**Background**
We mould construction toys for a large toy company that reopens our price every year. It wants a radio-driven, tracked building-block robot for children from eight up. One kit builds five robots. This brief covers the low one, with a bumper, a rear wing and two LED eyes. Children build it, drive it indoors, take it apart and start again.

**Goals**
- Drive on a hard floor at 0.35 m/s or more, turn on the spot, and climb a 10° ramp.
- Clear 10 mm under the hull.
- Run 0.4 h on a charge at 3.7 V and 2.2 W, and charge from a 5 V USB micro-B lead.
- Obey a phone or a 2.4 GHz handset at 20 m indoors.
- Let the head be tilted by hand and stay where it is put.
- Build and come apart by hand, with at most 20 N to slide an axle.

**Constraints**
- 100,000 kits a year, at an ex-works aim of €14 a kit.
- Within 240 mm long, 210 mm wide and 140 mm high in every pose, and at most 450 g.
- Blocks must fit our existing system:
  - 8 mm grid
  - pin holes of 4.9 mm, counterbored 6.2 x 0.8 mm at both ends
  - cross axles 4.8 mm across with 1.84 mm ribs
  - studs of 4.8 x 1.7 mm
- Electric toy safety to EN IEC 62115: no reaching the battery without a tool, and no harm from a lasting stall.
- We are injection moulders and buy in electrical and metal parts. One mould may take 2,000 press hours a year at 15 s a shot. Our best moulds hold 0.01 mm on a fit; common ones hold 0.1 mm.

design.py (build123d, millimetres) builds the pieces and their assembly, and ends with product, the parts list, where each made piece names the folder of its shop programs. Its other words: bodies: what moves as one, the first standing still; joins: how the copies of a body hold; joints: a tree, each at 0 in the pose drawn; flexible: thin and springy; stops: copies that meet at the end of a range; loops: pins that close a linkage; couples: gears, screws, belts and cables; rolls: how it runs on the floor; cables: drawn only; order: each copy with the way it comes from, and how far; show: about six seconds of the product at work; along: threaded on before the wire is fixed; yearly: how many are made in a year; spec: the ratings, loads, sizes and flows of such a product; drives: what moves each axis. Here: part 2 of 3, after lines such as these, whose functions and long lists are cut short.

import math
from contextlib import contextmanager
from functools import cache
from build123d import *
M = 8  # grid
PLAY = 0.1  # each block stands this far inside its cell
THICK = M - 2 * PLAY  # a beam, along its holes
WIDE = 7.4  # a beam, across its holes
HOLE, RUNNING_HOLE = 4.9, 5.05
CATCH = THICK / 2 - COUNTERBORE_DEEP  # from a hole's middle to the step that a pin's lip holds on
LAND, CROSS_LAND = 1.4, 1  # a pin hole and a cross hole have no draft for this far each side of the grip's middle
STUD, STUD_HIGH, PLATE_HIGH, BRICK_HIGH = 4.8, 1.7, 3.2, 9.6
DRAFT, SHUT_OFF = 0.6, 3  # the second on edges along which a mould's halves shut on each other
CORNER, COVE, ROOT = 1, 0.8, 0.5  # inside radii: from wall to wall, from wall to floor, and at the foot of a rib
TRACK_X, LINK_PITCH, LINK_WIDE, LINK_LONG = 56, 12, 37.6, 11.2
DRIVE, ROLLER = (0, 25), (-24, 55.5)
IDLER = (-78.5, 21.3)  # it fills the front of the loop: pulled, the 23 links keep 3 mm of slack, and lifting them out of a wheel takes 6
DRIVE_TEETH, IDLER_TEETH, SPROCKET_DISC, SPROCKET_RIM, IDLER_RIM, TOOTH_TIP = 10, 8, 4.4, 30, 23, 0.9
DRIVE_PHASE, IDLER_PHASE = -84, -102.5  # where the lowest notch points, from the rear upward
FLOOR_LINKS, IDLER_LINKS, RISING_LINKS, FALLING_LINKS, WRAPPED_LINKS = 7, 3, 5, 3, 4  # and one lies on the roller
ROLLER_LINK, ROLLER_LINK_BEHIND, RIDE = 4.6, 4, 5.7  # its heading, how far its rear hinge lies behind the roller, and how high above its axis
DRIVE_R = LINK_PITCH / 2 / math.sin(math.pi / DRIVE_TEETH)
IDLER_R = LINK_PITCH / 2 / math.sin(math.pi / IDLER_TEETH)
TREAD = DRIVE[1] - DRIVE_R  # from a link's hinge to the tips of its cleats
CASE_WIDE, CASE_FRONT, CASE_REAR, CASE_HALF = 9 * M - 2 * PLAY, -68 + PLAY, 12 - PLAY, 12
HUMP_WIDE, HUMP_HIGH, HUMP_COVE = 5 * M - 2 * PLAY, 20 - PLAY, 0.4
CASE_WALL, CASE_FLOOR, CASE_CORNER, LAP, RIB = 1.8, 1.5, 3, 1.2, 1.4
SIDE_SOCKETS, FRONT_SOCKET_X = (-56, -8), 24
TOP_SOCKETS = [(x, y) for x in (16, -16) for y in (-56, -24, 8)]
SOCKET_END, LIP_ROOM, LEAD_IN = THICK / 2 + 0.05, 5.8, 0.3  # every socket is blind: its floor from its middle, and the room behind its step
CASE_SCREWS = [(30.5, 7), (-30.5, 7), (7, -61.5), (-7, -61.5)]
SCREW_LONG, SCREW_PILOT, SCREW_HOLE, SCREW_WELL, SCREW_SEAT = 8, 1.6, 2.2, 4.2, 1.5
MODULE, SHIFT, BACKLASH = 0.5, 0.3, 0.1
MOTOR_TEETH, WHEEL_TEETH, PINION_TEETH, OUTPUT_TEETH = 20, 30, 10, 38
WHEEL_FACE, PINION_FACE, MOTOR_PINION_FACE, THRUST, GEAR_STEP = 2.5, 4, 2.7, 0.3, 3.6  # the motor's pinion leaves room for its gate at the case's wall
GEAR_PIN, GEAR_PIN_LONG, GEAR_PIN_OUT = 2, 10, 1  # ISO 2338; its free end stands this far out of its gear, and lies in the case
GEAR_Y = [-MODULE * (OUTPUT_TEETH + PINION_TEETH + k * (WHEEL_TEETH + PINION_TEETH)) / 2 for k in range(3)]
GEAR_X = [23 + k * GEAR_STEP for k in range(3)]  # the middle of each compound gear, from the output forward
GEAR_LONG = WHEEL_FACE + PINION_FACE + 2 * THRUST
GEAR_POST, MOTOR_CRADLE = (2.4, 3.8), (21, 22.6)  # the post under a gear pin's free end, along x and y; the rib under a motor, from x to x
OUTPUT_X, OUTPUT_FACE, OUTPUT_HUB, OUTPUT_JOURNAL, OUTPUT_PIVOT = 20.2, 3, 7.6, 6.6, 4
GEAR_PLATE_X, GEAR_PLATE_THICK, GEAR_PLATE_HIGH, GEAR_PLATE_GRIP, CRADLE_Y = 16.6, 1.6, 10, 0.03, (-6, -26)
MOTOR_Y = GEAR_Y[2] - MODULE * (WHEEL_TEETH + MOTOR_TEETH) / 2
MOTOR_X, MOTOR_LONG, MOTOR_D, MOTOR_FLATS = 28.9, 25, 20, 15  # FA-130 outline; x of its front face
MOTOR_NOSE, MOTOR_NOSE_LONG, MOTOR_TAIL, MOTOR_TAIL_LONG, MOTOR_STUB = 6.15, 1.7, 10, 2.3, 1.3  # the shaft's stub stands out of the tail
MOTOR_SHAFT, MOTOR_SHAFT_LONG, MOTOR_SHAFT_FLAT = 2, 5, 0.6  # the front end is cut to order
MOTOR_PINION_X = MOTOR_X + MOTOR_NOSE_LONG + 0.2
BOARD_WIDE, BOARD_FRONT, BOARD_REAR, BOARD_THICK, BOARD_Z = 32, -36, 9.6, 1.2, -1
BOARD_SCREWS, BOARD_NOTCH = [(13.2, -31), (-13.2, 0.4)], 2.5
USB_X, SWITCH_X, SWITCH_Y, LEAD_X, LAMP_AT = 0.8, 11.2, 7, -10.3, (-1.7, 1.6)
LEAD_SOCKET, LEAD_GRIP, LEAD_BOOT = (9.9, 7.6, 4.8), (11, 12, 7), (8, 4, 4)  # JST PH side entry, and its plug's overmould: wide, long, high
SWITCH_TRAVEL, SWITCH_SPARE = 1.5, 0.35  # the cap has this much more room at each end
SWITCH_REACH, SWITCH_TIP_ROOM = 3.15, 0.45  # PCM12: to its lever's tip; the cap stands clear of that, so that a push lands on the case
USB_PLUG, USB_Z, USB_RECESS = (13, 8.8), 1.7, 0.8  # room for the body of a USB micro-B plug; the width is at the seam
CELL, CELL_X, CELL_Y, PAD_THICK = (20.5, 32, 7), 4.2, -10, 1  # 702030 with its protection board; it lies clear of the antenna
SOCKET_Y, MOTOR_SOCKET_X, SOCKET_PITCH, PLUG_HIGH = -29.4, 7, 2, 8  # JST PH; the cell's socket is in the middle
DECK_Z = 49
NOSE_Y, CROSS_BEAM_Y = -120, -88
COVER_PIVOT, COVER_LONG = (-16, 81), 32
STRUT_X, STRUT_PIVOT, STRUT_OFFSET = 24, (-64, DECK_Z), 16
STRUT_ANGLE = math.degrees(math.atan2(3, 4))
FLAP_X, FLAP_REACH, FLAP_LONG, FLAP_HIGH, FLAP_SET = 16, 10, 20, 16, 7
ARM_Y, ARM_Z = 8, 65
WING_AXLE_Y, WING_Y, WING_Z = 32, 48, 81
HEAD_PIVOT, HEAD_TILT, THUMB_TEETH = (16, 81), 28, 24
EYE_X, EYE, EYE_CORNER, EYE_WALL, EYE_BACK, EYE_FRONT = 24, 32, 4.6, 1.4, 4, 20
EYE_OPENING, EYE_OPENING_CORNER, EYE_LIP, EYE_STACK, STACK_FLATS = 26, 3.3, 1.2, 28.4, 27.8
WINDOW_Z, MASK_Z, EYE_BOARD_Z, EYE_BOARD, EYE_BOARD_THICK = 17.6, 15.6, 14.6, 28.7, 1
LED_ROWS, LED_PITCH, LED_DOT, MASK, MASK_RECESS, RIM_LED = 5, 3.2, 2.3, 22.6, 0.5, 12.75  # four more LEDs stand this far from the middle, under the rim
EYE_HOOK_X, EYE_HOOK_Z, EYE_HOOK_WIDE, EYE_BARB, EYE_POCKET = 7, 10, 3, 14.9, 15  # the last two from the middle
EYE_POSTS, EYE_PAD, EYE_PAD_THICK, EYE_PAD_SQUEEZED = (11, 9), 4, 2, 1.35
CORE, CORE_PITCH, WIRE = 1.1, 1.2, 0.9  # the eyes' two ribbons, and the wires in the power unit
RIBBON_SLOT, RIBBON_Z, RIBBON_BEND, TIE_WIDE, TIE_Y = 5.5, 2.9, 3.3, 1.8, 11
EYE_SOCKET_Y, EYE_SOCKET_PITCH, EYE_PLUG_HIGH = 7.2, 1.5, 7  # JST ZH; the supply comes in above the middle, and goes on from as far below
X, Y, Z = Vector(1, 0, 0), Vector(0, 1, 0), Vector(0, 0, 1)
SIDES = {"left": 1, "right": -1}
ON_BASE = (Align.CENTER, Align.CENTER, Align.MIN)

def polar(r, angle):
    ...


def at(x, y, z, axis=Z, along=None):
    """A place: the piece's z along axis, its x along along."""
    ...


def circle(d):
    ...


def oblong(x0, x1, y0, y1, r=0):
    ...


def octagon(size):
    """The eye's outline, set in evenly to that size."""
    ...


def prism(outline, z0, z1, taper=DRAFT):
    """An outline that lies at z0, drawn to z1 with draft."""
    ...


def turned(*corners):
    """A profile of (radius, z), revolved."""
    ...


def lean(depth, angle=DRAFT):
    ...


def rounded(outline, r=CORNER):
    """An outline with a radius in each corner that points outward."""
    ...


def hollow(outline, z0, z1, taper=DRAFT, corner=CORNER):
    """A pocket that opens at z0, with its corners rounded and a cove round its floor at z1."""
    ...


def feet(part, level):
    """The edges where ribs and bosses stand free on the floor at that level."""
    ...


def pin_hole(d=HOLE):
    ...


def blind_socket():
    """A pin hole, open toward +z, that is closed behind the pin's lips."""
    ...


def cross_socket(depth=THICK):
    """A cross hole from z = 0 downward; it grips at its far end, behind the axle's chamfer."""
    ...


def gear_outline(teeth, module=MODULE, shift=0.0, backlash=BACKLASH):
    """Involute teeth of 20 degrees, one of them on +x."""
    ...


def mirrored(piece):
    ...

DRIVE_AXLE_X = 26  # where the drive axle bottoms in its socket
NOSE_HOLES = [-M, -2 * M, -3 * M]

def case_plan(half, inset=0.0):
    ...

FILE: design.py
def case_outside(hump):
    with BuildPart() as p:
        add(prism(case_plan(CASE_WIDE / 2), 0, CASE_HALF))
        fillet(p.edges().group_by(Axis.Z)[-1], 1.5)
        if hump:
            add(prism(case_plan(HUMP_WIDE / 2, lean(CASE_HALF - 2)), CASE_HALF - 2, HUMP_HIGH))
            foot = HUMP_WIDE / 2 - lean(CASE_HALF)
            with BuildSketch(Plane.XZ.offset(CASE_CORNER - CASE_REAR)) as cove:  # along the hump's foot; the side brackets clear it
                Polygon((foot - 1, CASE_HALF - 1), (foot + 1, CASE_HALF - 1), (foot + 1, CASE_HALF), (foot, CASE_HALF), (foot - lean(1), CASE_HALF + 1), (foot - 1, CASE_HALF + 1), align=None)
                fillet(cove.vertices().sort_by_distance((foot, CASE_HALF))[0], HUMP_COVE)
                mirror(about=Plane.YZ)
            extrude(amount=CASE_REAR - CASE_FRONT - 2 * CASE_CORNER)
    return p.part


def half_seat(d, x0, x1, y):
    """A bore along x in the seam, with a lead-in along both edges."""
    r = d / 2
    with BuildPart() as p:
        with BuildSketch(Plane.YZ.offset(x0)):
            with Locations((y, 0)):
                Circle(r)
                Polygon((-r - LEAD_IN, 0), (r + LEAD_IN, 0), (r - LEAD_IN, 2 * LEAD_IN), (LEAD_IN - r, 2 * LEAD_IN), align=None)
        extrude(amount=x1 - x0)
    return p.part


def motor_section(over=0.0):
    with BuildSketch() as s:
        Circle((MOTOR_D + over) / 2)
        Rectangle(MOTOR_FLATS + over, MOTOR_D + 1, mode=Mode.INTERSECT)
    return s.sketch


def case_rib(x0, x1, y0, y1, root=CASE_HALF - CASE_FLOOR + 0.5, top=0):
    return prism(oblong(x0, x1, y0, y1), root, top)


def case_room(tied):
    """The inside at the seam, between the walls, the boxes of the blind sockets, and what else is tied to the walls."""
    side, slim = CASE_WIDE / 2, lean(CASE_HALF - CASE_FLOOR + 0.5)
    box = lambda x0, x1, y0, y1: oblong(x0 + slim, x1 - slim, y0 + slim, y1 - slim)
    post = GEAR_X[0] + GEAR_LONG / 2 + PLAY
    with BuildSketch() as boxes:
        add(box(post, post + GEAR_POST[0], GEAR_Y[0] - GEAR_POST[1] / 2, GEAR_Y[0] + GEAR_POST[1] / 2))
        for y in SIDE_SOCKETS:
            add(box(post, side, y - 4, y + 3.9))
            add(oblong(4 * M - CATCH + RIB, side, y - 2.6, y + 2.6), mode=Mode.SUBTRACT)
        add(box(FRONT_SOCKET_X - 4, FRONT_SOCKET_X + 4, CASE_FRONT, -8 * M + SOCKET_END + 1.2))
        add(oblong(FRONT_SOCKET_X - 2.6, FRONT_SOCKET_X + 2.6, CASE_FRONT, -8 * M + CATCH - RIB), mode=Mode.SUBTRACT)
        mirror(about=Plane.YZ)
    with BuildSketch() as s:
        add(case_plan(side, CASE_WALL))
        add([boxes.sketch, *tied], mode=Mode.SUBTRACT)
    return s.sketch


def hump_room():
    """The inside of the hump, between the bosses of the top sockets."""
    r = LIP_ROOM / 2 + 1
    with BuildSketch() as s:
        add(case_plan(HUMP_WIDE / 2, CASE_WALL))
        for x, y in TOP_SOCKETS:
            with Locations((1.5 * x, y)):
                SlotCenterToCenter(abs(x), 2 * r, mode=Mode.SUBTRACT)
    return s.sketch


def case_mouths():
    """The seats in the seam that open to the outside: for the output gears, and for pins."""
    side = CASE_WIDE / 2
    with BuildPart() as p:
        add(half_seat(OUTPUT_JOURNAL + 0.24, side - CASE_WALL - 0.5, side + 1, 0))
        with Locations(*[at(4 * M, y, 0, X) for y in SIDE_SOCKETS], at(FRONT_SOCKET_X, -8 * M, 0, -Y)):
            add(blind_socket())
        mirror(about=Plane.YZ)
    return p.part


def case_half(hump, tied, standing):
    """What both halves have, from the seam toward +z: cradles for the gear plates and motors, half seats for the gear pins, and blind sockets.
    tied: outlines of the half's own bosses along its walls; standing: its own bosses and ribs that stand free."""
    floor, roof, side = CASE_HALF - CASE_FLOOR, HUMP_HIGH - CASE_FLOOR, CASE_WIDE / 2
    root = (roof if hump else floor) + 0.5
    post, tail = GEAR_LONG / 2 + PLAY, MOTOR_X - MOTOR_LONG - 0.05
    inner, outer, edge, cradle = GEAR_PLATE_X - PLAY, GEAR_PLATE_X + GEAR_PLATE_THICK + PLAY, GEAR_PLATE_HIGH / 2 + PLAY, 2.5
    with BuildPart() as ribs:
        add(case_rib(*MOTOR_CRADLE, MOTOR_Y - MOTOR_FLATS / 2 - 2, MOTOR_Y + MOTOR_FLATS / 2 - 1))
        for y in CRADLE_Y:
            add(case_rib(inner - 1.2, outer + 1.2, y - RIB / 2, y + RIB / 2, root, cradle))
        for s in (1, -1):
            for y in (2.2, MOTOR_TAIL / 2 + 0.8):  # a cradle for the motors' tails, and a stop between their ends
                add(case_rib(-tail, tail, MOTOR_Y + s * y, MOTOR_Y + s * (y + RIB), root))
        for x, y in zip(GEAR_X[1:], GEAR_Y[1:]):
            add(case_rib(x + post, min(x + post + GEAR_POST[0], side - 1), y - GEAR_POST[1] / 2, y + GEAR_POST[1] / 2))
        mirror(about=Plane.YZ)
    with BuildPart() as seats:
        with BuildSketch(Plane.YZ.offset(MOTOR_CRADLE[0] - 1)):
            with Locations((MOTOR_Y, 0)):
                add(motor_section(2 * PLAY))
                Polygon((-MOTOR_FLATS / 2 - 0.7, 0), (0, 0), (0, 1.2), (-MOTOR_FLATS / 2, 1.2), align=None)
        extrude(amount=MOTOR_CRADLE[1] - MOTOR_CRADLE[0] + 2)
        with BuildSketch(Plane.XZ):
            Polygon((inner - LEAD_IN, cradle), (outer + LEAD_IN, cradle), (outer, cradle + 0.6), (outer, edge), (inner, edge), (inner, cradle + 0.6), align=None)
        extrude(amount=-GEAR_Y[2])
        add(half_seat(MOTOR_TAIL + PLAY, 0, M, MOTOR_Y))
        for x, y in zip(GEAR_X, GEAR_Y):
            add(half_seat(GEAR_PIN + 0.06, x, x + GEAR_LONG / 2 + GEAR_PIN_OUT + PLAY, y))
        with Locations(at(OUTPUT_X - 0.3, 0, 0, X)):
            Cylinder(MODULE * OUTPUT_TEETH / 2 + 0.8, OUTPUT_FACE + 0.8, align=ON_BASE)  # room for the teeth at the rear wall
        with Locations(at(side - CASE_WALL - 0.05, 0, 0, -X)):
            Cylinder(OUTPUT_HUB / 2 + 0.15, CORNER, align=ON_BASE)  # and for the hub in the corners beside it
        mirror(about=Plane.YZ)
    with BuildPart() as p:
        add(case_outside(hump))
        add(hollow(case_room(tied), 0, floor), mode=Mode.SUBTRACT)
        if hump:
            add(hollow(hump_room(), 0, roof), mode=Mode.SUBTRACT)
        add([ribs.part, *standing])
        fillet(feet(p.part, floor) + feet(p.part, roof), ROOT)
        add([seats.part, case_mouths()], mode=Mode.SUBTRACT)
    return p.part


def lap(over, high):
    """The tongue of the lapped seam, along the stretches that have no opening."""
    with BuildPart() as p:
        with BuildSketch():
            add(case_plan(CASE_WIDE / 2, (CASE_WALL + PLAY) / 2 - over))
            add(case_plan(CASE_WIDE / 2, CASE_WALL + 2 * over), mode=Mode.SUBTRACT)
            for y0, y1 in ((-12.5, 4.4), (-60.5, -51.5), (GEAR_Y[2] - 2.6, GEAR_Y[2] + 2.6)):
                add(oblong(-40, 40, y0 + over, y1 - over), mode=Mode.SUBTRACT)
            for x0, x1, y0, y1 in ((-24, 24, 0, 20), (19.5, 28.5, -80, -60), (-28.5, -19.5, -80, -60)):
                add(oblong(x0 + over, x1 - over, y0, y1), mode=Mode.SUBTRACT)
        extrude(amount=high)
    return p.part


def usb_recess(way):
    """Lets the plug's body come near enough to seat; way is +1 in the upper case, -1 in the lower."""
    wide, high = USB_PLUG
    with BuildPart() as p:
        add(prism(oblong(USB_X - wide / 2, USB_X + wide / 2, CASE_REAR - CASE_WALL, CASE_REAR + 1), 0, USB_Z + way * high / 2, SHUT_OFF))
        add(prism(oblong(USB_X - wide, USB_X + wide, CASE_REAR - USB_RECESS, CASE_REAR + 2), 0, way * M), mode=Mode.INTERSECT)
    return p.part


def make_lower_case():
    """Its floor and bosses are drawn as for the upper case, and mirrored about the seam."""
    root = CASE_HALF - CASE_FLOOR + 0.5
    wide, long = CELL[0] / 2 + 0.3, CELL[1] / 2 + 0.4  # the cell's pocket, which the rear rests close
    corners = [oblong(x - math.copysign(3.1, x), math.copysign(CASE_WIDE / 2, x), y - 3, CASE_REAR) for x, y in CASE_SCREWS if y > 0]
    with BuildPart() as bosses:
        with Locations(*[(x, y) for x, y in CASE_SCREWS if y < 0]):
            add(prism(circle(6.6), root, 0))
        with Locations(*BOARD_SCREWS):
            add(prism(circle(4.4), root, -BOARD_Z))
        for x, y0, y1 in [(-13.2, -33, -29)] + [(-14.5, BOARD_REAR - 2, CASE_REAR - 1)] + [(x, CELL_Y + long, CASE_REAR - 1) for x in (-5.4, 7, 14.4)]:  # rests for the board
            add(case_rib(x - RIB / 2, x + RIB / 2, y0, y1, top=-BOARD_Z))
        for s in (1, -1):
            add(case_rib(CELL_X + s * wide, CELL_X + s * (wide + 1.2), CELL_Y - 10, CELL_Y + 2, top=root - 5.5))
        add(case_rib(CELL_X, CELL_X + 4, CELL_Y - long - 1.2, CELL_Y - long, top=root - 5.5))
    with BuildPart() as holes:
        with Locations(*CASE_SCREWS):
            add(prism(circle(SCREW_WELL + 0.2), -CASE_HALF, -SCREW_SEAT))
            Cylinder(SCREW_HOLE / 2, M)
        with Locations(*BOARD_SCREWS):
            add(prism(circle(SCREW_PILOT), BOARD_Z, BOARD_Z + BOARD_THICK - SCREW_LONG - 0.7))
        add(usb_recess(-1))
    with BuildPart() as p:
        add([case_half(False, corners, [bosses.part]).mirror(Plane.XY), lap(0, LAP)])
        add(holes.part, mode=Mode.SUBTRACT)
    return p.part


SWITCH_NECK = (3, 3.6)  # wide, high
REAR_NOTCHES = [(USB_X, 8.4, 3.6), (LAMP_AT[0], 2, 7.6), (LEAD_X, LEAD_SOCKET[0] + 0.4, LEAD_SOCKET[2] + 0.4),  # x, wide, high; the charging lamp shows through the second
                (SWITCH_X, SWITCH_NECK[0] + SWITCH_TRAVEL + 2 * SWITCH_SPARE, SWITCH_NECK[1] + 0.4)]


def lip_windows(s):
    """The room for the pins' lips in the top sockets of one side; it is cored from the side of the hump, so that their floors stay shut."""
    x, step, sole, far = 2 * M, 2 * M - CATCH, 2 * M - SOCKET_END - PLAY, CASE_WIDE / 2 + 3 * M
    near, spread = x - LIP_ROOM / 2, lean(far - x)
    with BuildPart() as p:
        with BuildSketch():
            with Locations(*[spot for spot in TOP_SOCKETS if spot[0] > 0]):
                Circle(LIP_ROOM / 2)
                Polygon((0, -LIP_ROOM / 2), (far - x, -LIP_ROOM / 2 - spread), (far - x, LIP_ROOM / 2 + spread), (0, LIP_ROOM / 2), align=None)
        extrude(amount=HUMP_HIGH)
        with BuildSketch(Plane.XZ):
            Polygon((near, sole + lean(x - near)), (far, sole - spread), (far, step + spread), (near, step - lean(x - near)), align=None)
        extrude(amount=-CASE_FRONT, both=True, mode=Mode.INTERSECT)
    return p.part if s > 0 else mirrored(p.part)


def rear_openings():
    """The notches in the upper case's rear wall, which widen toward the seam, and the recess round the charging socket."""
    with BuildPart() as p:
        for x, wide, high in REAR_NOTCHES:
            half = wide / 2 + lean(high, SHUT_OFF)
            add(prism(oblong(x - half, x + half, CASE_REAR - 3, CASE_REAR + 1), 0, high, SHUT_OFF))
        add(usb_recess(1))
    return p.part


def make_upper_case():
    floor, roof, socket = CASE_HALF - CASE_FLOOR, HUMP_HIGH - CASE_FLOOR, 2 * M
    with BuildPart() as bosses:
        for x, y in CASE_SCREWS:
            with Locations((x, y)):
                add(prism(circle(4.4), (floor if abs(x) > HUMP_WIDE / 2 else roof) + 0.5, 0))
            if y > 0:  # tied to the rear wall
                add(case_rib(x - RIB, x + RIB, y, CASE_REAR - 1))
    with BuildPart() as holes:
        add([lap(PLAY, LAP + 0.2), rear_openings(), lip_windows(1), lip_windows(-1)])
        with Locations(*CASE_SCREWS):
            add(prism(circle(SCREW_PILOT), 0, 8))
        with Locations(*[(x, y, socket) for x, y in TOP_SOCKETS]):
            add(prism(circle(HOLE), -LAND, -CATCH - 0.3))
            add(pin_hole() & prism(circle(M), -LAND, M, 0))
    with BuildPart() as p:
        add(case_half(True, [], [bosses.part]))
        add(holes.part, mode=Mode.SUBTRACT)
    return p.part


GEAR_PLATE_WEB = MOTOR_Y + MOTOR_FLATS / 2 + 0.05  # the face that keeps the motor from turning
GEAR_PIN_X = [x + GEAR_LONG / 2 + GEAR_PIN_OUT - GEAR_PIN_LONG for x in GEAR_X]


WEB_EDGE_FOOT = GEAR_PLATE_WEB + lean(MOTOR_X - GEAR_PLATE_X, SHUT_OFF)


def web_bevel():
    """A bevel that widens down one edge of the web; the mould parts along it."""
    edge = GEAR_PLATE_HIGH / 2
    top, foot = Vector(edge - lean(MOTOR_X - GEAR_PLATE_X), GEAR_PLATE_WEB, MOTOR_X), Vector(edge, WEB_EDGE_FOOT, GEAR_PLATE_X)
    inboard = Vector(edge - 1, GEAR_PLATE_WEB + lean(MOTOR_X - GEAR_PLATE_X), GEAR_PLATE_X)
    with BuildPart() as p:
        add(prism(oblong(0, 2 * edge, GEAR_PLATE_WEB - 1, WEB_EDGE_FOOT), GEAR_PLATE_X, MOTOR_X, 0))
        split(bisect_by=Plane(top, z_dir=(inboard - top).cross(foot - top)), keep=Keep.TOP)
    return p.part


def make_gear_plate():
    """It carries a whole gear train and its motor. z is outboard and y to the rear; turned over, it serves the other side."""
    half, top, web = GEAR_PLATE_HIGH / 2, GEAR_PLATE_X + GEAR_PLATE_THICK, GEAR_PLATE_WEB
    face, slope = MOTOR_X + GEAR_PLATE_THICK, lean(MOTOR_X - GEAR_PLATE_X)
    lead_in = lambda d, z: turned((0, z), (d / 2 + LEAD_IN, z), (d / 2 - LEAD_IN, z - 2 * LEAD_IN), (0, z - 2 * LEAD_IN))
    with BuildPart() as p:
        with BuildSketch(Plane.YZ):  # the plate, the web beside the motor, and the flange for its nose
            Polygon((half, GEAR_PLATE_X), (half, top), (web + RIB + slope, top), (web + RIB, face), (MOTOR_Y - half, face), (MOTOR_Y - half, MOTOR_X), (web, MOTOR_X), (web + slope, GEAR_PLATE_X), align=None)
        extrude(amount=half, both=True)
        with BuildSketch(mode=Mode.PRIVATE) as plan:
            SlotCenterPoint((0, MOTOR_Y / 2), (0, 0), GEAR_PLATE_HIGH)
        add(prism(plan.sketch, GEAR_PLATE_X, face), mode=Mode.INTERSECT)
        add([web_bevel(), web_bevel().mirror(Plane.YZ)], mode=Mode.SUBTRACT)
        add(prism(circle(OUTPUT_PIVOT + 2.8), top, OUTPUT_X - 0.2))
        add(prism(circle(OUTPUT_PIVOT + 0.32), OUTPUT_X - 0.2, GEAR_PLATE_X), mode=Mode.SUBTRACT)
        add(lead_in(OUTPUT_PIVOT + 0.32, OUTPUT_X - 0.2), mode=Mode.SUBTRACT)
        for x, y, bottom in zip(GEAR_X, GEAR_Y, GEAR_PIN_X):
            boss = x - GEAR_LONG / 2 - PLAY
            with Locations((0, y)):
                add(prism(circle(4.6), top, boss))
                add([prism(circle(GEAR_PIN - GEAR_PLATE_GRIP), boss, bottom, 0), lead_in(GEAR_PIN - LEAD_IN, boss)], mode=Mode.SUBTRACT)
                if bottom > top:
                    add(prism(circle(2.2), GEAR_PLATE_X, bottom - 1.2), mode=Mode.SUBTRACT)
        with Locations((0, MOTOR_Y)):
            add([prism(circle(MOTOR_NOSE - GEAR_PLATE_GRIP), MOTOR_X, face, 0), lead_in(MOTOR_NOSE, -MOTOR_X).mirror(Plane.XY)], mode=Mode.SUBTRACT)
    return p.part


SWITCH_PARTING = 2.2


def make_switch_cap():
    """About the rear wall's outer face; the fork behind the wall takes the switch's lever."""
    wide, high = SWITCH_NECK
    low, fork_floor = BOARD_Z + BOARD_THICK + 0.1, SWITCH_Y + SWITCH_REACH + SWITCH_TIP_ROOM - CASE_REAR
    with BuildSketch() as plates:
        add(oblong(-wide / 2 - 2.3, wide / 2 + 2.3, 0.15, 1.35))
        add(oblong(-wide / 2 - 1.5, wide / 2 + 1.5, -CASE_WALL - 1.35, -CASE_WALL - 0.15))
        with GridLocations(2.4, 0, 3, 1):
            add(oblong(-0.6, 0.6, 1, 1.9))
    neck = oblong(-wide / 2, wide / 2, -CASE_WALL - 0.5, 0.5)
    with BuildPart() as p:
        for outline, z0, z1 in ((plates.sketch, low, low + high + 1), (neck, 0.1, 0.1 + high)):
            add([prism(outline, SWITCH_PARTING, z0), prism(outline, SWITCH_PARTING, z1)])
        add(prism(oblong(-SWITCH_LEVER / 2 - 0.15, SWITCH_LEVER / 2 + 0.15, -CASE_WALL - 2, fork_floor), 0, low + 1.6), mode=Mode.SUBTRACT)
    return p.part


def make_motor_pinion():
    with BuildPart() as p:
        extrude(gear_outline(MOTOR_TEETH, shift=SHIFT), MOTOR_PINION_FACE)
        with BuildSketch():  # the flat carries the torque
            Circle(MOTOR_SHAFT / 2 - 0.02)
            add(oblong(MOTOR_SHAFT_FLAT - 0.02, MOTOR_SHAFT, -1, 1), mode=Mode.SUBTRACT)
        extrude(amount=MOTOR_PINION_FACE, mode=Mode.SUBTRACT)
        add(turned((0, 0), (MOTOR_SHAFT / 2 + 0.2, 0), (0.5, 0.5), (0, 0.5)), mode=Mode.SUBTRACT)
    return p.part


GEAR_PARTING = (PINION_FACE - WHEEL_FACE) / 2


def make_compound_gear():
    """About its middle, the wheel toward +z."""
    with BuildPart() as p:
        add(prism(gear_outline(WHEEL_TEETH, shift=-SHIFT), GEAR_PARTING, GEAR_PARTING + WHEEL_FACE, 0))
        add(prism(gear_outline(PINION_TEETH, shift=SHIFT), GEAR_PARTING - PINION_FACE, GEAR_PARTING, 0))
        Cylinder(2, GEAR_LONG)
        Cylinder(GEAR_PIN / 2 + 0.08, GEAR_LONG, mode=Mode.SUBTRACT)
        with Locations((0, 0, -GEAR_LONG / 2)):
            add(turned((0, 0), (GEAR_PIN / 2 + LEAD_IN, 0), (GEAR_PIN / 2, LEAD_IN), (0, LEAD_IN)), mode=Mode.SUBTRACT)
    return p.part


def make_output_gear():
    """From the wheel's inboard face."""
    end, shoulder = CASE_WIDE / 2 - 0.2 - OUTPUT_X, CASE_WIDE / 2 - CASE_WALL - 0.25 - OUTPUT_X
    depth = end + OUTPUT_X - DRIVE_AXLE_X
    with BuildPart() as p:
        extrude(gear_outline(OUTPUT_TEETH, shift=-SHIFT), OUTPUT_FACE)
        add(prism(circle(OUTPUT_HUB), OUTPUT_FACE, shoulder))
        add(prism(circle(OUTPUT_JOURNAL), shoulder, end))
        add(prism(circle(OUTPUT_PIVOT), 0, -2.9))
        with Locations((0, 0, end)):
            add(cross_socket(depth), mode=Mode.SUBTRACT)
        add(prism(circle(2.4), DRIVE_AXLE_X - OUTPUT_X, 0.5, 1), mode=Mode.SUBTRACT)
    return p.part


MOTOR_TAGS = [(s * 3, MOTOR_D / 2 - 0.4, 2 - MOTOR_LONG) for s in (1, -1)]


def make_motor():
    """Its front face at z = 0, its flats toward x."""
    with BuildPart() as p:
        extrude(motor_section(), -MOTOR_LONG)
        Cylinder(MOTOR_NOSE / 2, MOTOR_NOSE_LONG, align=ON_BASE)
        with Locations((0, 0, -MOTOR_LONG - MOTOR_TAIL_LONG)):
            Cylinder(MOTOR_TAIL / 2, MOTOR_TAIL_LONG, align=ON_BASE)
        with Locations(*MOTOR_TAGS):
            Box(0.4, 3, 1.6)
        Cylinder(MOTOR_SHAFT / 2 + 0.03, 3 * MOTOR_LONG, mode=Mode.SUBTRACT)
    return p.part


def make_motor_shaft():
    behind = MOTOR_LONG + MOTOR_TAIL_LONG + MOTOR_STUB
    with BuildPart() as p:
        with Locations((0, 0, -behind)):
            Cylinder(MOTOR_SHAFT / 2, behind + MOTOR_SHAFT_LONG, align=ON_BASE)
        chamfer(p.edges().sort_by(Axis.Z)[-1], 0.2)
        add(prism(oblong(MOTOR_SHAFT_FLAT, MOTOR_SHAFT, -1, 1), MOTOR_PINION_X - MOTOR_X, M, 0), mode=Mode.SUBTRACT)
    return p.part


def make_gear_pin():
    with BuildPart() as p:
        Cylinder(GEAR_PIN / 2, GEAR_PIN_LONG, align=ON_BASE)
        chamfer(p.edges().filter_by(GeomType.CIRCLE), 0.2)
    return p.part


def make_screw():
    with BuildPart() as p:
        add(turned((0, -SCREW_LONG), (0.2, -SCREW_LONG), (1, 1.6 - SCREW_LONG), (1, 0), (1.9, 0), (1.9, 0.96), (1.3, 1.66), (0, 1.66)))
        with Locations((0, 0, 1.66)):
            Box(2, 0.5, 1.8, mode=Mode.SUBTRACT)
            Box(0.5, 2, 1.8, mode=Mode.SUBTRACT)
    return p.part


def make_cell():
    with BuildPart() as p:
        Box(*CELL, align=ON_BASE)
        fillet(p.edges().filter_by(Axis.Y), 1.5)
    return p.part


def make_cell_pad():
    with BuildPart() as p:
        Box(15, 20, PAD_THICK, align=ON_BASE)
    return p.part


def make_main_board():
    with BuildPart() as p:
        with BuildSketch():
            add(oblong(-BOARD_WIDE / 2, BOARD_WIDE / 2, BOARD_FRONT, BOARD_REAR))
            with Locations((0, BOARD_FRONT)):
                Circle(BOARD_NOTCH, mode=Mode.SUBTRACT)
            with Locations(*BOARD_SCREWS):
                Circle(SCREW_HOLE / 2, mode=Mode.SUBTRACT)
        extrude(amount=BOARD_THICK)
    return p.part


SWITCH_LEVER = 1.4


def make_switch():  # PCM12 size
    with BuildPart() as p:
        with Locations((0, 0.3, 0)):
            Box(6.7, 2.6, 1.6, align=ON_BASE)
        with Locations((0, 1, 0.3)):
            Box(SWITCH_LEVER + SWITCH_TRAVEL, 2, 1, align=ON_BASE, mode=Mode.SUBTRACT)
    return p.part


def make_switch_lever():
    with BuildPart() as p:
        with BuildSketch(Plane.XY.offset(0.33)):
            add(oblong(-SWITCH_LEVER / 2, SWITCH_LEVER / 2, 0.05, SWITCH_REACH))
        extrude(amount=0.94)
    return p.part


def make_socket():  # JST PH, two ways, top entry
    with BuildPart() as p:
        Box(5.9, 4.5, 6, align=ON_BASE)
        with Locations((0, 0, 1.4)):
            Box(4.8, 3.4, 6, align=ON_BASE, mode=Mode.SUBTRACT)
        with Locations((0, 2, 2)):
            Box(1, 1, 6, align=ON_BASE, mode=Mode.SUBTRACT)
    return p.part


def make_plug():
    with BuildPart() as p:
        with Locations((0, 0, 1.4)):
            Box(4.83, 3.43, PLUG_HIGH - 1.4, align=ON_BASE)
        with Locations((0, 1.9, 2.2)):
            Box(0.8, 0.6, 4, align=ON_BASE)
        with Locations((0, 0, 6.1)):
            Box(5.8, 4.4, PLUG_HIGH - 6.1, align=ON_BASE)
    return p.part


def make_lead_socket():  # JST PH, four ways, side entry; its mouth at y = 0
    wide, long, high = LEAD_SOCKET
    with BuildPart() as p:
        with Locations((0, -long / 2, 0)):
            Box(wide, long, high, align=ON_BASE)
        with Locations((0, -2.3, high / 2)):
            Box(8.8, 4.6, 3.4, mode=Mode.SUBTRACT)
        with Locations((0, -2, high)):
            Box(5, 4, 2, mode=Mode.SUBTRACT)
    return p.part


def make_lead_plug():
    """Its grip stands clear of the case, and is moulded over the ribbon, so that a pull never reaches the crimps."""
    wide, long, high = LEAD_GRIP
    with BuildPart() as p:
        with Locations((0, -2.25, LEAD_SOCKET[2] / 2)):
            Box(8.83, 4.7, 3.43)
        with Locations((0, -1.8, LEAD_SOCKET[2] - 0.45)):  # the key
            Box(4.8, 3.8, 0.7)
        with Locations((0, 0.1 + long / 2, LEAD_SOCKET[2] / 2)):
            Box(wide, long, high)
            with GridLocations(0, 3, 1, 3):
                with Locations((0, 0, high / 2), (0, 0, -high / 2)):
                    Box(wide, 1.2, 1, mode=Mode.SUBTRACT)
            with Locations((0, (long + LEAD_BOOT[1]) / 2)):
                Box(*LEAD_BOOT)
    return p.part


# ---------------------------------------------------------------- eyes

def eye_window_outline(size):
    """The opening's outline, set in evenly to that size; its corners are cut off and blended."""
    with BuildSketch() as s:
        Rectangle(size, size)
        chamfer(s.vertices(), EYE_OPENING_CORNER - (EYE_OPENING - size) * (1 - math.sqrt(0.5)))
        fillet(s.vertices(), 2)
    return s.sketch


def eye_outside():
    with BuildPart() as p:
        add(prism(octagon(EYE), EYE_BACK, EYE_FRONT))
        chamfer(p.edges().group_by(Axis.Z)[-1], 1.1)
    return p.part


def hook_windows():
    """Two windows in the shell's top, and opposite them two blind pockets."""
    with BuildPart() as p:
        with BuildSketch(Plane.XY.offset(EYE_HOOK_Z - 0.05)):
            with GridLocations(2 * EYE_HOOK_X, 0, 2, 1):
                add(oblong(-EYE_HOOK_WIDE / 2 - 0.2, EYE_HOOK_WIDE / 2 + 0.2, -EYE_POCKET, EYE))
        extrude(amount=1.6)
    return p.part


def make_eye_shell():
    with BuildPart() as p:
        add(eye_outside())
        add(prism(octagon(EYE - 2 * EYE_WALL), EYE_BACK, EYE_FRONT - EYE_LIP), mode=Mode.SUBTRACT)
        add(prism(eye_window_outline(EYE_OPENING), EYE_FRONT, EYE_FRONT - EYE_LIP), mode=Mode.SUBTRACT)
        add(hook_windows(), mode=Mode.SUBTRACT)
    return p.part


def eye_stack_outline():
    """Window and light guide sit in the shell by their corners; their sides leave room for a gate."""
    with BuildSketch() as s:
        add(octagon(EYE_STACK))
        Rectangle(STACK_FLATS, STACK_FLATS, mode=Mode.INTERSECT)
    return s.sketch


def make_eye_window():
    with BuildPart() as p:
        add(prism(eye_stack_outline(), WINDOW_Z, EYE_FRONT - EYE_LIP))
        add(prism(eye_window_outline(EYE_OPENING - 0.3), EYE_FRONT - EYE_LIP, EYE_FRONT - 0.6))
    return p.part


def make_eye_mask():
    """It stands on the board, and gives each LED a cell of its own."""
    with BuildPart() as p:
        add(prism(eye_window_outline(MASK - 0.2), MASK_Z, WINDOW_Z))
        add(prism(eye_window_outline(MASK - 2.6), MASK_Z, MASK_Z + MASK_RECESS), mode=Mode.SUBTRACT)  # room for the solder
        with GridLocations(LED_PITCH, LED_PITCH, LED_ROWS, LED_ROWS):
            add(prism(circle(LED_DOT), WINDOW_Z, MASK_Z, 3), mode=Mode.SUBTRACT)
    return p.part


def led_notches():
    with BuildPart() as p:
        with PolarLocations(RIM_LED, 4):
            add(prism(oblong(-2, 2, -1.5, 1.5), MASK_Z, MASK_Z + 1, SHUT_OFF))
    return p.part


def make_light_guide():
    """A frame round the mask; four LEDs in its back light the eye's outline."""
    with BuildPart() as p:
        add(prism(eye_stack_outline(), MASK_Z, WINDOW_Z))
        add(prism(eye_window_outline(MASK), MASK_Z, WINDOW_Z), mode=Mode.SUBTRACT)
        add(led_notches(), mode=Mode.SUBTRACT)
    return p.part


def make_eye_board():
    with BuildPart() as p:
        extrude(octagon(EYE_BOARD), EYE_BOARD_THICK)
    return p.part


def make_eye_pad():
    with BuildPart() as p:
        Cylinder(EYE_PAD / 2, EYE_PAD_THICK, align=ON_BASE)
    return p.part


def make_eye_socket():  # JST ZH, four ways, top entry, surface mount
    with BuildPart() as p:
        Box(9, 3.8, 5.9, align=ON_BASE)
        with Locations((0, 0, 2.9)):
            Box(6.4, 2.6, 4, align=ON_BASE, mode=Mode.SUBTRACT)
        with Locations((0, 1.6, 3.4)):
            Box(3, 1, 4, align=ON_BASE, mode=Mode.SUBTRACT)
    return p.part


def make_eye_plug():
    with BuildPart() as p:
        with Locations((0, 0, 2.9)):
            Box(6.43, 2.63, EYE_PLUG_HIGH - 2.9, align=ON_BASE)
        with Locations((0, 1.5, 3.6)):
            Box(2.8, 0.6, 3, align=ON_BASE)
        with Locations((0, 0, 6)):
            Box(7.5, 3.4, EYE_PLUG_HIGH - 6, align=ON_BASE)
    return p.part

def make_ribbon_tie():  # drawn tight round four cores
    with BuildPart() as p:
        with BuildSketch():
            SlotOverall(3 * CORE_PITCH + CORE + 1.7, CORE + 1.7)
            with Locations((0, -CORE / 2 - 1.5)):
                Rectangle(3, 2.2)
            SlotOverall(3 * CORE_PITCH + CORE + 0.1, CORE + 0.1, mode=Mode.SUBTRACT)
        extrude(amount=TIE_WIDE / 2, both=True)
    return p.part


EYE_SPIGOT, EYE_SPIGOT_END, EYE_FLOOR = EYE - 2 * EYE_WALL - 2 * PLAY, EYE_BACK + 2.5, 1.4


def ribbon_notch(way):
    """The ribbons lie in open notches, so that the eye's back goes on last."""
    half = RIBBON_SLOT / 2 + lean(M - RIBBON_Z, SHUT_OFF)
    return prism(oblong(-half, half, way * (EYE_SPIGOT / 2 - 3.8), way * (EYE / 2 + 1)), M, -1, SHUT_OFF)


def make_eye_back():
    rim, inside, corner, flare = EYE_SPIGOT / 2, EYE_SPIGOT - 2.6, 2.5, lean(EYE_SPIGOT_END - EYE_BACK, 1.2)
    with BuildPart() as hook:
        with BuildSketch(Plane.YZ):
            Polygon((rim - 1.3, EYE_BACK), (rim - 0.1, EYE_BACK), (rim - 0.2, EYE_HOOK_Z), (EYE_BARB, EYE_HOOK_Z), (EYE_BARB, EYE_HOOK_Z + 0.2),
                    (rim - 0.2, EYE_HOOK_Z + 1.4), (rim - 1.2, EYE_HOOK_Z + 1.4), align=None)
        extrude(amount=EYE_HOOK_WIDE / 2, both=True)
        add(prism(oblong(-EYE_HOOK_WIDE / 2, EYE_HOOK_WIDE / 2, 0, EYE), EYE_BACK, EYE_BOARD_Z), mode=Mode.INTERSECT)
    with BuildPart() as p:
        add(prism(octagon(EYE_SPIGOT), EYE_BACK, 0, 25))
        add(prism(octagon(EYE_SPIGOT), EYE_BACK, EYE_SPIGOT_END))
        add(hollow(octagon(inside), EYE_BACK, EYE_FLOOR, 25, corner), mode=Mode.SUBTRACT)
        add(prism(rounded(octagon(inside + 2 * flare), corner + flare), EYE_SPIGOT_END, EYE_BACK, 1.2), mode=Mode.SUBTRACT)
        with GridLocations(2 * EYE_HOOK_X, 0, 2, 1):
            add(prism(oblong(-EYE_HOOK_WIDE / 2 - 1, EYE_HOOK_WIDE / 2 + 1, rim - 2, rim + 1), EYE_SPIGOT_END, EYE_BACK), mode=Mode.SUBTRACT)
            add(hook.part)
        split(bisect_by=Plane.XZ, keep=Keep.BOTTOM)
        mirror(about=Plane.XZ)
        with GridLocations(2 * EYE_POSTS[0], 2 * EYE_POSTS[1], 2, 2):
            add(prism(circle(2.8), EYE_FLOOR - 0.3, EYE_BOARD_Z - EYE_PAD_SQUEEZED))
        with GridLocations(2 * M, 0, 2, 1):
            add(prism(circle(WIDE), EYE_FLOOR - 0.3, THICK / 2 + CATCH))
            with Locations((0, 0, THICK / 2)):
                add(pin_hole(), mode=Mode.SUBTRACT)
        add([ribbon_notch(1), ribbon_notch(-1)], mode=Mode.SUBTRACT)
    return p.part


# ---------------------------------------------------------------- the building guide

PLACES, BODIES, JOINS, ORDER = {}, {"frame": []}, [], []
open_steps = [ORDER]


def step(copies, way, travel):
    """way: where it comes from, or a list of moves from its place outward."""
    how = {"path": [tuple(v) for v in way]} if isinstance(way, list) else {"from": tuple(way), "travel": travel} if way else {}
    open_steps[-1].append({"put": copies, **how})


def copy(piece, place, body="frame", **joins):
    PLACES.setdefault(piece, []).append(place)
    name = f"{piece}-{len(PLACES[piece])}"
    BODIES.setdefault(body, []).append(name)
    JOINS.extend([name, other, kind] for kind, others in joins.items() for other in others)
    return name


def put(piece, place, way=None, body="frame", travel=30, **joins):
    name = copy(piece, place, body, **joins)
    step([name], way, travel)
    return name


def pins(piece, places, way, into, body="frame", travel=25, join="snap"):
    """Pins that go into one block, all from the same side; the middle of a long pin holds by its sprung belly."""
    names = [copy(piece, place, body, **{join: into}) for place in places]
    step(names, way, travel)
    return names


@contextmanager
def group(name, way, travel=60):
    """What is built aside and then goes on as one."""
    open_steps.append([])
    yield
    steps = open_steps.pop()
    open_steps[-1].append({"group": name, "steps": steps})
    step(["@" + name], way, travel)


def spun(s, x, centre, angle):
    """On an axis across the robot: the piece's z outboard, its x at that angle from the rear upward."""
    return at(s * x, *centre, X * s, Vector(0, *polar(1, angle)))


def meshing(angle, teeth, next_teeth):
    """The angle of the gear that lies in front of this one."""
    return (((180 - angle) * teeth / 360) % 1 - 0.5) * 360 / next_teeth


def track_hinges():
    """The hinges of one track, (y, z), from under the sprocket forward and round; the free runs take up a little of their hinges' play."""
    on_sprocket = [Vector(DRIVE) + Vector(polar(DRIVE_R, DRIVE_PHASE + 360 / DRIVE_TEETH * k)) for k in range(WRAPPED_LINKS + 1)]
    on_idler = [Vector(IDLER) + Vector(polar(IDLER_R, IDLER_PHASE - 360 / IDLER_TEETH * k)) for k in range(IDLER_LINKS + 1)]
    between = lambda a, b, links: [a + (b - a) * k / links for k in range(1, links)]
    on_floor = [Vector(spot.X, TREAD) for spot in between(on_sprocket[0], on_idler[0], FLOOR_LINKS)]
    rear = Vector(ROLLER) + Vector(ROLLER_LINK_BEHIND, RIDE).rotate(Axis.Z, ROLLER_LINK)
    front = rear - Vector(polar(LINK_PITCH, ROLLER_LINK))
    return [on_sprocket[0], *on_floor, *on_idler, *between(on_idler[-1], front, RISING_LINKS), front, rear, *between(rear, on_sprocket[-1], FALLING_LINKS), *on_sprocket[:0:-1]]


SEAM = DRIVE[1]
GEAR_ANGLES = [meshing(DRIVE_PHASE, OUTPUT_TEETH, PINION_TEETH)]
for next_teeth in (PINION_TEETH, PINION_TEETH, MOTOR_TEETH):
    GEAR_ANGLES.append(meshing(GEAR_ANGLES[-1], WHEEL_TEETH, next_teeth))
GEARS, OUTPUT, MOTORS, LINKS = {}, {}, {}, {}

# Power unit, closed at the factory
lower = put("Lower case", at(0, 0, SEAM))
pad = put("Cell pad", at(CELL_X, CELL_Y, SEAM - CASE_HALF + CASE_FLOOR), Z, glue=[lower])
put("Cell", at(CELL_X, CELL_Y, SEAM - CASE_HALF + CASE_FLOOR + PAD_THICK), Z, glue=[pad])
BOARD_TOP, LEAD_MOUTH = SEAM + BOARD_Z + BOARD_THICK, CASE_REAR
SOCKET_X, SWITCH_OFF = (MOTOR_SOCKET_X, 0, -MOTOR_SOCKET_X), SWITCH_X - SWITCH_TRAVEL / 2
with group("main board", Z):
    board = put("Main board", at(0, 0, SEAM + BOARD_Z))
    socket = put("Lead socket", at(LEAD_X, LEAD_MOUTH, BOARD_TOP), Z, solder=[board])
    sockets = [put("Socket", at(x, SOCKET_Y, BOARD_TOP), Z, solder=[board]) for x in SOCKET_X]
    step([copy("Slide switch", at(SWITCH_X, SWITCH_Y, BOARD_TOP), solder=[board]), copy("Switch lever", at(SWITCH_OFF, SWITCH_Y, BOARD_TOP), "switch")], Z, 30)
for x, y in BOARD_SCREWS:
    put("Screw", at(x, y, BOARD_TOP), Z)
put("Switch cap", at(SWITCH_OFF, CASE_REAR, SEAM), Z, "switch")
for side, s in SIDES.items():
    with group(f"{side} gear train", Z):  # built on its plate, which lies flat; then it is taken by its motor and set into its cradles
        gear_plate = put("Gear plate", at(0, 0, SEAM, X * s, Z * -s))
        MOTORS[side] = [copy("Motor", spun(s, MOTOR_X, (MOTOR_Y, SEAM), 90 - 90 * s), press=[gear_plate]), copy("Motor shaft", spun(s, MOTOR_X, (MOTOR_Y, SEAM), GEAR_ANGLES[3]), f"{side} rotor")]
        step(MOTORS[side], X * -s, 30)
        pinion = put("Motor pinion", spun(s, MOTOR_PINION_X, (MOTOR_Y, SEAM), GEAR_ANGLES[3]), X * s, f"{side} rotor", press=MOTORS[side][1:])
        pins("Gear pin", [spun(s, x, (y, SEAM), 0) for x, y in zip(GEAR_PIN_X, GEAR_Y)], X * s, [gear_plate], join="press")
        OUTPUT[side] = put("Output gear", spun(s, OUTPUT_X, DRIVE, DRIVE_PHASE), X * s, f"{side} sprocket")
        GEARS[side] = [put("Compound gear", spun(s, x, (y, SEAM), GEAR_ANGLES[k]), X * s, f"{side} gear {k + 1}") for k, (x, y) in enumerate(zip(GEAR_X, GEAR_Y))] + [pinion]
for x, mate in zip(SOCKET_X, sockets):
    put("Plug", at(x, SOCKET_Y, BOARD_TOP), Z, press=[mate])
upper = put("Upper case", at(0, 0, SEAM), Z)
step([copy("Screw", at(x, y, SEAM - SCREW_SEAT, -Z)) for x, y in CASE_SCREWS], -Z, 25)

# Two frames on its top
deck_pins = {s: pins("Long pin", [at(s * 2 * M, y, DECK_Z - 4) for y in (-56, -24)], Z, [upper]) for s in SIDES.values()}
rear_pins = pins("Pin", [at(x, y, DECK_Z - 4) for x, y in TOP_SOCKETS if y >= 0], Z, [upper])
front_frame = put("Frame", at(0, -5 * M, DECK_Z), Z, press=deck_pins[1] + deck_pins[-1])
rear_frame = put("Frame", at(0, 3 * M, DECK_Z), Z, snap=rear_pins)

# Deck
studs = pins("Half pin", [at(0, y, DECK_Z + 4, -Z) for y in (-64, -16)], Z, [front_frame])
plate = put("Deck plate", at(0, -5 * M, DECK_Z + 4), Z, press=studs)
for s in SIDES.values():
    low = put("Brick", at(s * 4, -3 * M, DECK_Z + 4 + PLATE_HIGH), Z, press=[plate])
    top_brick = put("Brick", at(s * 4, -3 * M, DECK_Z + 4 + PLATE_HIGH + BRICK_HIGH), Z, press=[low])
    put("Yellow beam", at(s * 2 * M, -56, DECK_Z + M, Z, Y), Z, snap=deck_pins[s])

# Front frame and chin
front_pins = []
for s in SIDES.values():
    through = pins("Long pin", [at(s * FRONT_SOCKET_X, -68, SEAM, -Y, Z)], -Y, [lower, upper])
    bracket = put("Side bracket", at(s * 3 * M, -72, SEAM, X, Y), -Y, travel=60, press=through)
    front_pins += through + pins("Pin", [at(s * 3 * M, -76, SEAM + M, Y)], -Y, [bracket])
bulkhead = put("Bulkhead", at(0, -80, SEAM, -Y), -Y, snap=front_pins)
cross_beam = put("Cross beam", at(-3 * M, CROSS_BEAM_Y, DECK_Z - M), -Y, snap=pins("Pin", [at(x, -84, DECK_Z - M, Y) for x in (-16, 16)], -Y, [bulkhead]))
put("Chin", at(0, CROSS_BEAM_Y, SEAM, X, Y), -Y, travel=50, snap=pins("Pin", [at(x, -84, SEAM, Y) for x in (-8, 8)], -Y, [bulkhead]))
for s in SIDES.values():
    put("Black beam", at(s * 3 * M, CROSS_BEAM_Y, DECK_Z, Z, X * s), Z, snap=pins("Blue pin", [at(s * 3 * M, CROSS_BEAM_Y, DECK_Z - 4)], Z, [cross_beam]))

# Nose and bumper
nose_feet = {s: pins("Tan pin", [at(s * M, CROSS_BEAM_Y, DECK_Z - 4, Z, Y)], Z, [cross_beam]) for s in SIDES.values()}
UPPER_RAIL, LOWER_RAIL, FLAP_Y = DECK_Z - M, DECK_Z - 2 * M, NOSE_Y - FLAP_REACH
FLAPS, TEE_BARS = {}, {}
with group("nose", Z, 80):
    nose_beam = put("Nose beam", at(0, NOSE_Y, DECK_Z, -X, Y))
    nose_pins = pins("Long pin", [at(4, CROSS_BEAM_Y + y, DECK_Z, -X, Y) for y in NOSE_HOLES[::2]], X, [nose_beam], join="press")
    upper_axle = put("Axle 3", at(0, NOSE_Y, UPPER_RAIL, X), X, press=[nose_beam])
    lower_axle = put("Axle 7", at(0, NOSE_Y, LOWER_RAIL, X), X, travel=50, press=[nose_beam])
    for side, s in SIDES.items():
        put(f"Nose panel {side}", at(0, CROSS_BEAM_Y, DECK_Z), X * s, travel=40, snap=nose_pins + nose_feet[s])
        tee = put("Yellow tee connector", at(s * 3 * M, NOSE_Y, LOWER_RAIL, Z, X * s), X * s, press=[lower_axle])
        axle = put("Axle 2", at(s * 44, NOSE_Y, LOWER_RAIL, X), X * s, press=[tee])
        put("Elbow", at(s * 44, NOSE_Y, LOWER_RAIL, Z * s, X * s), X * s, press=[axle])
        tee = put("Dark tee connector", at(s * M, NOSE_Y, UPPER_RAIL, Y, X * s), X * s, travel=70, press=[upper_axle])
        axle = put("Axle 4", at(s * 36, NOSE_Y, UPPER_RAIL, X), X * s, travel=50, press=[tee])
        for x in (4 * M, 5 * M):
            put("Black bush", at(s * x, NOSE_Y, UPPER_RAIL, X), X * s, travel=40, press=[axle])
        put(f"Blade {side}", at(s * 44, NOSE_Y, UPPER_RAIL), X * s, press=[axle])
        TEE_BARS[side] = put("Tee bar", at(s * FLAP_X, NOSE_Y - 4, UPPER_RAIL, Y, Z), -Y, snap=[tee])
        out = Vector(s * math.cos(math.radians(FLAP_SET)), math.sin(math.radians(FLAP_SET)), 0)
        FLAPS[side] = put("Flap", at(s * FLAP_X, FLAP_Y, UPPER_RAIL, Z, out), [out * 6, -Y * 20], f"{side} flap", snap=[TEE_BARS[side]])

# Chest
L_BEAMS = {s: put("L beam", at(s * 2 * M, COVER_PIVOT[0], DECK_Z + M, X, Y), Z, travel=40) for s in SIDES.values()}
COVER_FRONT = COVER_PIVOT[0] - COVER_LONG - 4
with group("chest cover", Z):
    cover = put("Chest cover", at(0, *COVER_PIVOT), body="cover")
    for s in SIDES.values():
        put("Chest fitting", at(s * M, COVER_FRONT - PLAY, COVER_PIVOT[1], -Y), -Y, "cover", snap=pins("Tan pin", [at(s * M, COVER_FRONT, COVER_PIVOT[1], Y)], -Y, [cover], "cover"))
COVER_PINS, CROSS_POSTS = {}, {}
for s in SIDES.values():
    side_pins = lambda piece, spots, into: pins(piece, [at(s * 20, y, z, X) for y, z in spots], X * s, into)
    COVER_PINS[s] = side_pins("Blue pin", [COVER_PIVOT], [cover])
    post_pins = side_pins("Pin", [(-16, DECK_Z)], [front_frame]) + side_pins("Pin", [(-16, DECK_Z + M), (-16, DECK_Z + 2 * M)], [L_BEAMS[s]])
    put("Yellow beam", at(s * 3 * M, COVER_PIVOT[0], DECK_Z, X, Z), X * s, snap=post_pins + COVER_PINS[s])
    put("Side panel", at(s * 3 * M, -56, DECK_Z, X, Y), X * s, snap=side_pins("Pin", [(-48, DECK_Z), (-32, DECK_Z)], [front_frame]))
    CROSS_POSTS[s] = put("Cross post", at(s * 3 * M, 2 * M, DECK_Z, X, Z), X * s, snap=side_pins("Pin", [(16, DECK_Z)], [rear_frame]) + side_pins("Pin", [(16, DECK_Z + M)], [L_BEAMS[s]]))

# Struts and their cross bar
STRUT = Vector(0, *polar(1, STRUT_ANGLE))
STRUT_OUT = Vector(0, *polar(1, STRUT_ANGLE + 90))
STRUT_PINS = {}


def on_strut(x, along):
    return Vector(x, *STRUT_PIVOT) + STRUT_OUT * STRUT_OFFSET + STRUT * along


with group("cross bar", Z):
    bar_axle = put("Axle 3", at(*on_strut(0, -M), X, STRUT), body="struts")
    put("Bar block", at(*on_strut(0, -M) - Z * M, X, Z), X, "struts", clamp=[bar_axle])
    bar_ends = {s: put("Axle connector", at(*on_strut(s * 12, -M), X, STRUT), X * s, "struts", press=[bar_axle]) for s in SIDES.values()}
for side, s in SIDES.items():
    STRUT_PINS[s] = pins("Blue pin", [at(s * 20, *STRUT_PIVOT, X)], X * s, [front_frame])
    with group(f"{side} strut", X * s):
        x = s * STRUT_X
        rod = put("Stop axle 8", at(*on_strut(x, -1.5 * M + PLAY), STRUT), body="struts")
        put("Strut foot", at(*on_strut(x, -M), STRUT, X * -s), STRUT, "struts", 70, press=[rod, bar_ends[s]])
        put("Strut link", at(x, *STRUT_PIVOT, X * s, STRUT_OUT), STRUT, "struts", 70, press=[rod], snap=STRUT_PINS[s])
        put("Bevel gear", at(*on_strut(x, 4 + PLAY), STRUT), STRUT, "struts", 60, press=[rod])
        for along in (1.5 * M, 2.5 * M):
            put("Black bush", at(*on_strut(x, along), STRUT), STRUT, "struts", 50, press=[rod])
        put("Strut sleeve", at(*on_strut(x, 4 * M), STRUT, X * -s), STRUT, f"{side} sleeve")

# Side arms
yoke_pins = []
for s in SIDES.values():
    round_post = [-Y * 10, X * s * 40]
    low, high = (pins("Pin", [at(s * 3 * M, ARM_Y + 4, z, Y)], round_post, [CROSS_POSTS[s]]) for z in (ARM_Z, ARM_Z + M))
    yoke_pins += high
    with group(f"arm {s}", round_post):
        root = put("Arm root", at(s * 2 * M, ARM_Y, ARM_Z, Y, X * s), snap=low)
        axle = put("Axle 2", at(s * 44, ARM_Y, ARM_Z, X), X * s, press=[root])
        put("Arm tip", at(s * 6 * M, ARM_Y, ARM_Z, Y, X * s), X * s, press=[axle])

# Wing
wing_axles = {}
for s in SIDES.values():
    post = put("Rear post", at(s * 3 * M, WING_AXLE_Y, DECK_Z, -X, Z), X * s, snap=pins("Pin", [at(s * 20, y, DECK_Z, X) for y in (32, 48)], X * s, [rear_frame]))
    put("Long arm", at(s * 4 * M, WING_AXLE_Y, ARM_Z, Y, X * s), X * s, travel=50, press=[put("Axle 2", at(s * 28, WING_AXLE_Y, ARM_Z, X), X * s, travel=60, press=[post])])
    wing_axles[s] = put("Axle 3", at(s * 4 * M, WING_AXLE_Y, WING_Z - M, X), X * s, travel=60, press=[post])
    put("Yellow bush", at(s * 4 * M, WING_AXLE_Y, WING_Z - M, X), X * s, travel=50, press=[wing_axles[s]])
top_axles = {}
for side, s in SIDES.items():
    with group(f"{side} wing", X * s if s < 0 else [X * 10, Z * 40]):
        panel = put(f"Wing panel {side}", at(s * 5 * M, WING_Y, WING_Z, -Y))
        spar = put("Wing block", at(s * 5 * M, WING_Y - M, WING_Z, Z, X * s), -Y, snap=pins("Pin", [at(s * 6 * M, WING_Y - 4, WING_Z, Y)], -Y, [panel]))
        put("Wing tip", at(s * 11 * M, WING_Y, WING_Z, X, Y), X * s, press=[put("Axle 2", at(s * 84, WING_Y, WING_Z, X), X * s, press=[panel])])
        upright = [pins("Long pin", [at(s * 5 * M, y, WING_Z + 4, -Z, Y)], Z, [into], join="press")[0] for y, into in ((WING_Y - M, spar), (WING_Y, panel))]
        top_block = put("Yellow cross block", at(s * 5 * M, WING_AXLE_Y, WING_Z + M, Z, Y), Z, snap=upright)
        put("Yellow cross block", at(s * 5 * M, WING_AXLE_Y, WING_Z - M, Z, Y), -Z, snap=upright, press=[wing_axles[s]])
        top_axles[s] = put("Axle 2", at(s * 36, WING_AXLE_Y, WING_Z + M, X), X * -s, press=[top_block])
        if s > 0:  # the back cover goes on with the left wing, and the right wing plugs into it
            back_cover = put("Back cover", at(0, WING_AXLE_Y, WING_Z + M), -X)
        JOINS.append([top_axles[s], back_cover, "press"])

# Head
AHEAD, UP = Vector(0, *polar(1, 180 - HEAD_TILT)), Vector(0, *polar(1, 90 - HEAD_TILT))
EYE_AHEAD, EYE_UP = 1.5 * M + PLAY, 2 * M
NECK_BLOCKS = {}
ON_EYE_BOARD = {way: Pos(0, way * EYE_SOCKET_Y, EYE_BOARD_Z) * Rot(180, 0, 90 - 90 * way) for way in (1, -1)}
EYE_PLUGS = {"left": [1], "right": [1, -1]}  # the sockets in use
TIES = {"left": [-1], "right": [1, -1]}  # the ribbons come with their ties, which take the pull inside the notches


def on_head(x, ahead, up):
    return Vector(x, *HEAD_PIVOT) + AHEAD * ahead + UP * up


def build_eye(side, s, pinned):
    """Closed at the factory."""
    eye = at(*on_head(s * EYE_X, EYE_AHEAD, EYE_UP), AHEAD)
    shell = put("Eye shell", eye, body="head")
    for piece in ("Eye window", "Light guide", "Eye mask"):
        put(piece, eye, -AHEAD, "head")
    with group(f"{side} eye board", -AHEAD):
        eye_board = put("Eye board", eye * Pos(0, 0, EYE_BOARD_Z), body="head")
        mates = {way: put("Eye socket", eye * place, -AHEAD, "head", solder=[eye_board]) for way, place in ON_EYE_BOARD.items()}
        pads = GridLocations(2 * EYE_POSTS[0], 2 * EYE_POSTS[1], 2, 2).local_locations
        step([copy("Eye pad", eye * spot * Pos(0, 0, EYE_BOARD_Z - EYE_PAD_THICK), "head", glue=[eye_board]) for spot in pads], -AHEAD, 30)
    for way in EYE_PLUGS[side]:
        put("Eye plug", eye * ON_EYE_BOARD[way], -AHEAD, "head", press=[mates[way]])
    step([copy("Ribbon tie", eye * Pos(0, way * TIE_Y, RIBBON_Z) * Rot(-90, 0, 0), "head") for way in TIES[side]], -AHEAD, 30)
    put("Eye back", eye, -AHEAD, "head", snap=[shell, *pinned])


with group("head", [-Y * 10, Z * 60]):  # built on its own axle and yoke, each block pushed on up to the last, and then pinned to the cross posts
    head_beam = put("Head beam", at(*on_head(-4 * M, M, EYE_UP), AHEAD), body="head")
    with group("bridge", UP):
        filler = put("Yellow beam", at(*on_head(-2 * M, M, EYE_UP + M), UP), body="head")
        bridge = [put("Blue long pin", at(*on_head(x, M, EYE_UP + 1.5 * M), -UP), UP, "head", press=[filler], snap=[head_beam]) for x in (-M, M)]
        put("Pale beam", at(*on_head(-2 * M, M, EYE_UP + 2 * M), UP), UP, "head", snap=bridge)
    eye_pins, arm_pins = {}, {}
    for s in SIDES.values():
        arm_pins[s] = pins("Long pin", [at(*on_head(s * 2 * M, 1.5 * M, EYE_UP), -AHEAD)], AHEAD, [head_beam], "head", join="press")
        eye_pins[s] = arm_pins[s] + pins("Pin", [at(*on_head(s * 4 * M, 1.5 * M, EYE_UP), AHEAD)], AHEAD, [head_beam], "head")
    with group("head axle", -AHEAD):  # each block goes on from its own end, so that the axle never slides through two cross holes at once
        head_axle = put("Axle 12", at(*on_head(0, 0, 0), X, UP), body="head")
        for s in SIDES.values():
            put("Grey cross block", at(*on_head(s * 2 * M, 0, 0), AHEAD, UP), X * s, "head", 40, press=[head_axle], snap=arm_pins[s])
    for s in SIDES.values():
        put("Grey half bush", at(*on_head(s * 22, 0, 0), X, UP), X * s, "head", 40, press=[head_axle])
        NECK_BLOCKS[s] = put("Neck block", at(s * 4 * M, HEAD_PIVOT[0], ARM_Z + M, X, Z), X * s)
    with group("yoke", -Y):
        yoke = put("Yoke", at(0, ARM_Y, ARM_Z + M, -Y), snap=yoke_pins)
        for s in SIDES.values():
            put("Axle pin", at(s * 4 * M, ARM_Y + 4, ARM_Z + M, Y), Y, press=[yoke], snap=[NECK_BLOCKS[s]])
for side, s in SIDES.items():
    with group(f"{side} eye", AHEAD):
        build_eye(side, s, eye_pins[s])
put("Lead plug", at(LEAD_X, LEAD_MOUTH, BOARD_TOP), Y, press=[socket])
for s in SIDES.values():
    put("Thumb gear", at(*on_head(s * 5 * M, 0, 0), X, UP), X * s, "head", 60, press=[head_axle])

# Running gear
HINGES, CLOSING_LINK, WHEELS = track_hinges(), 12, {}
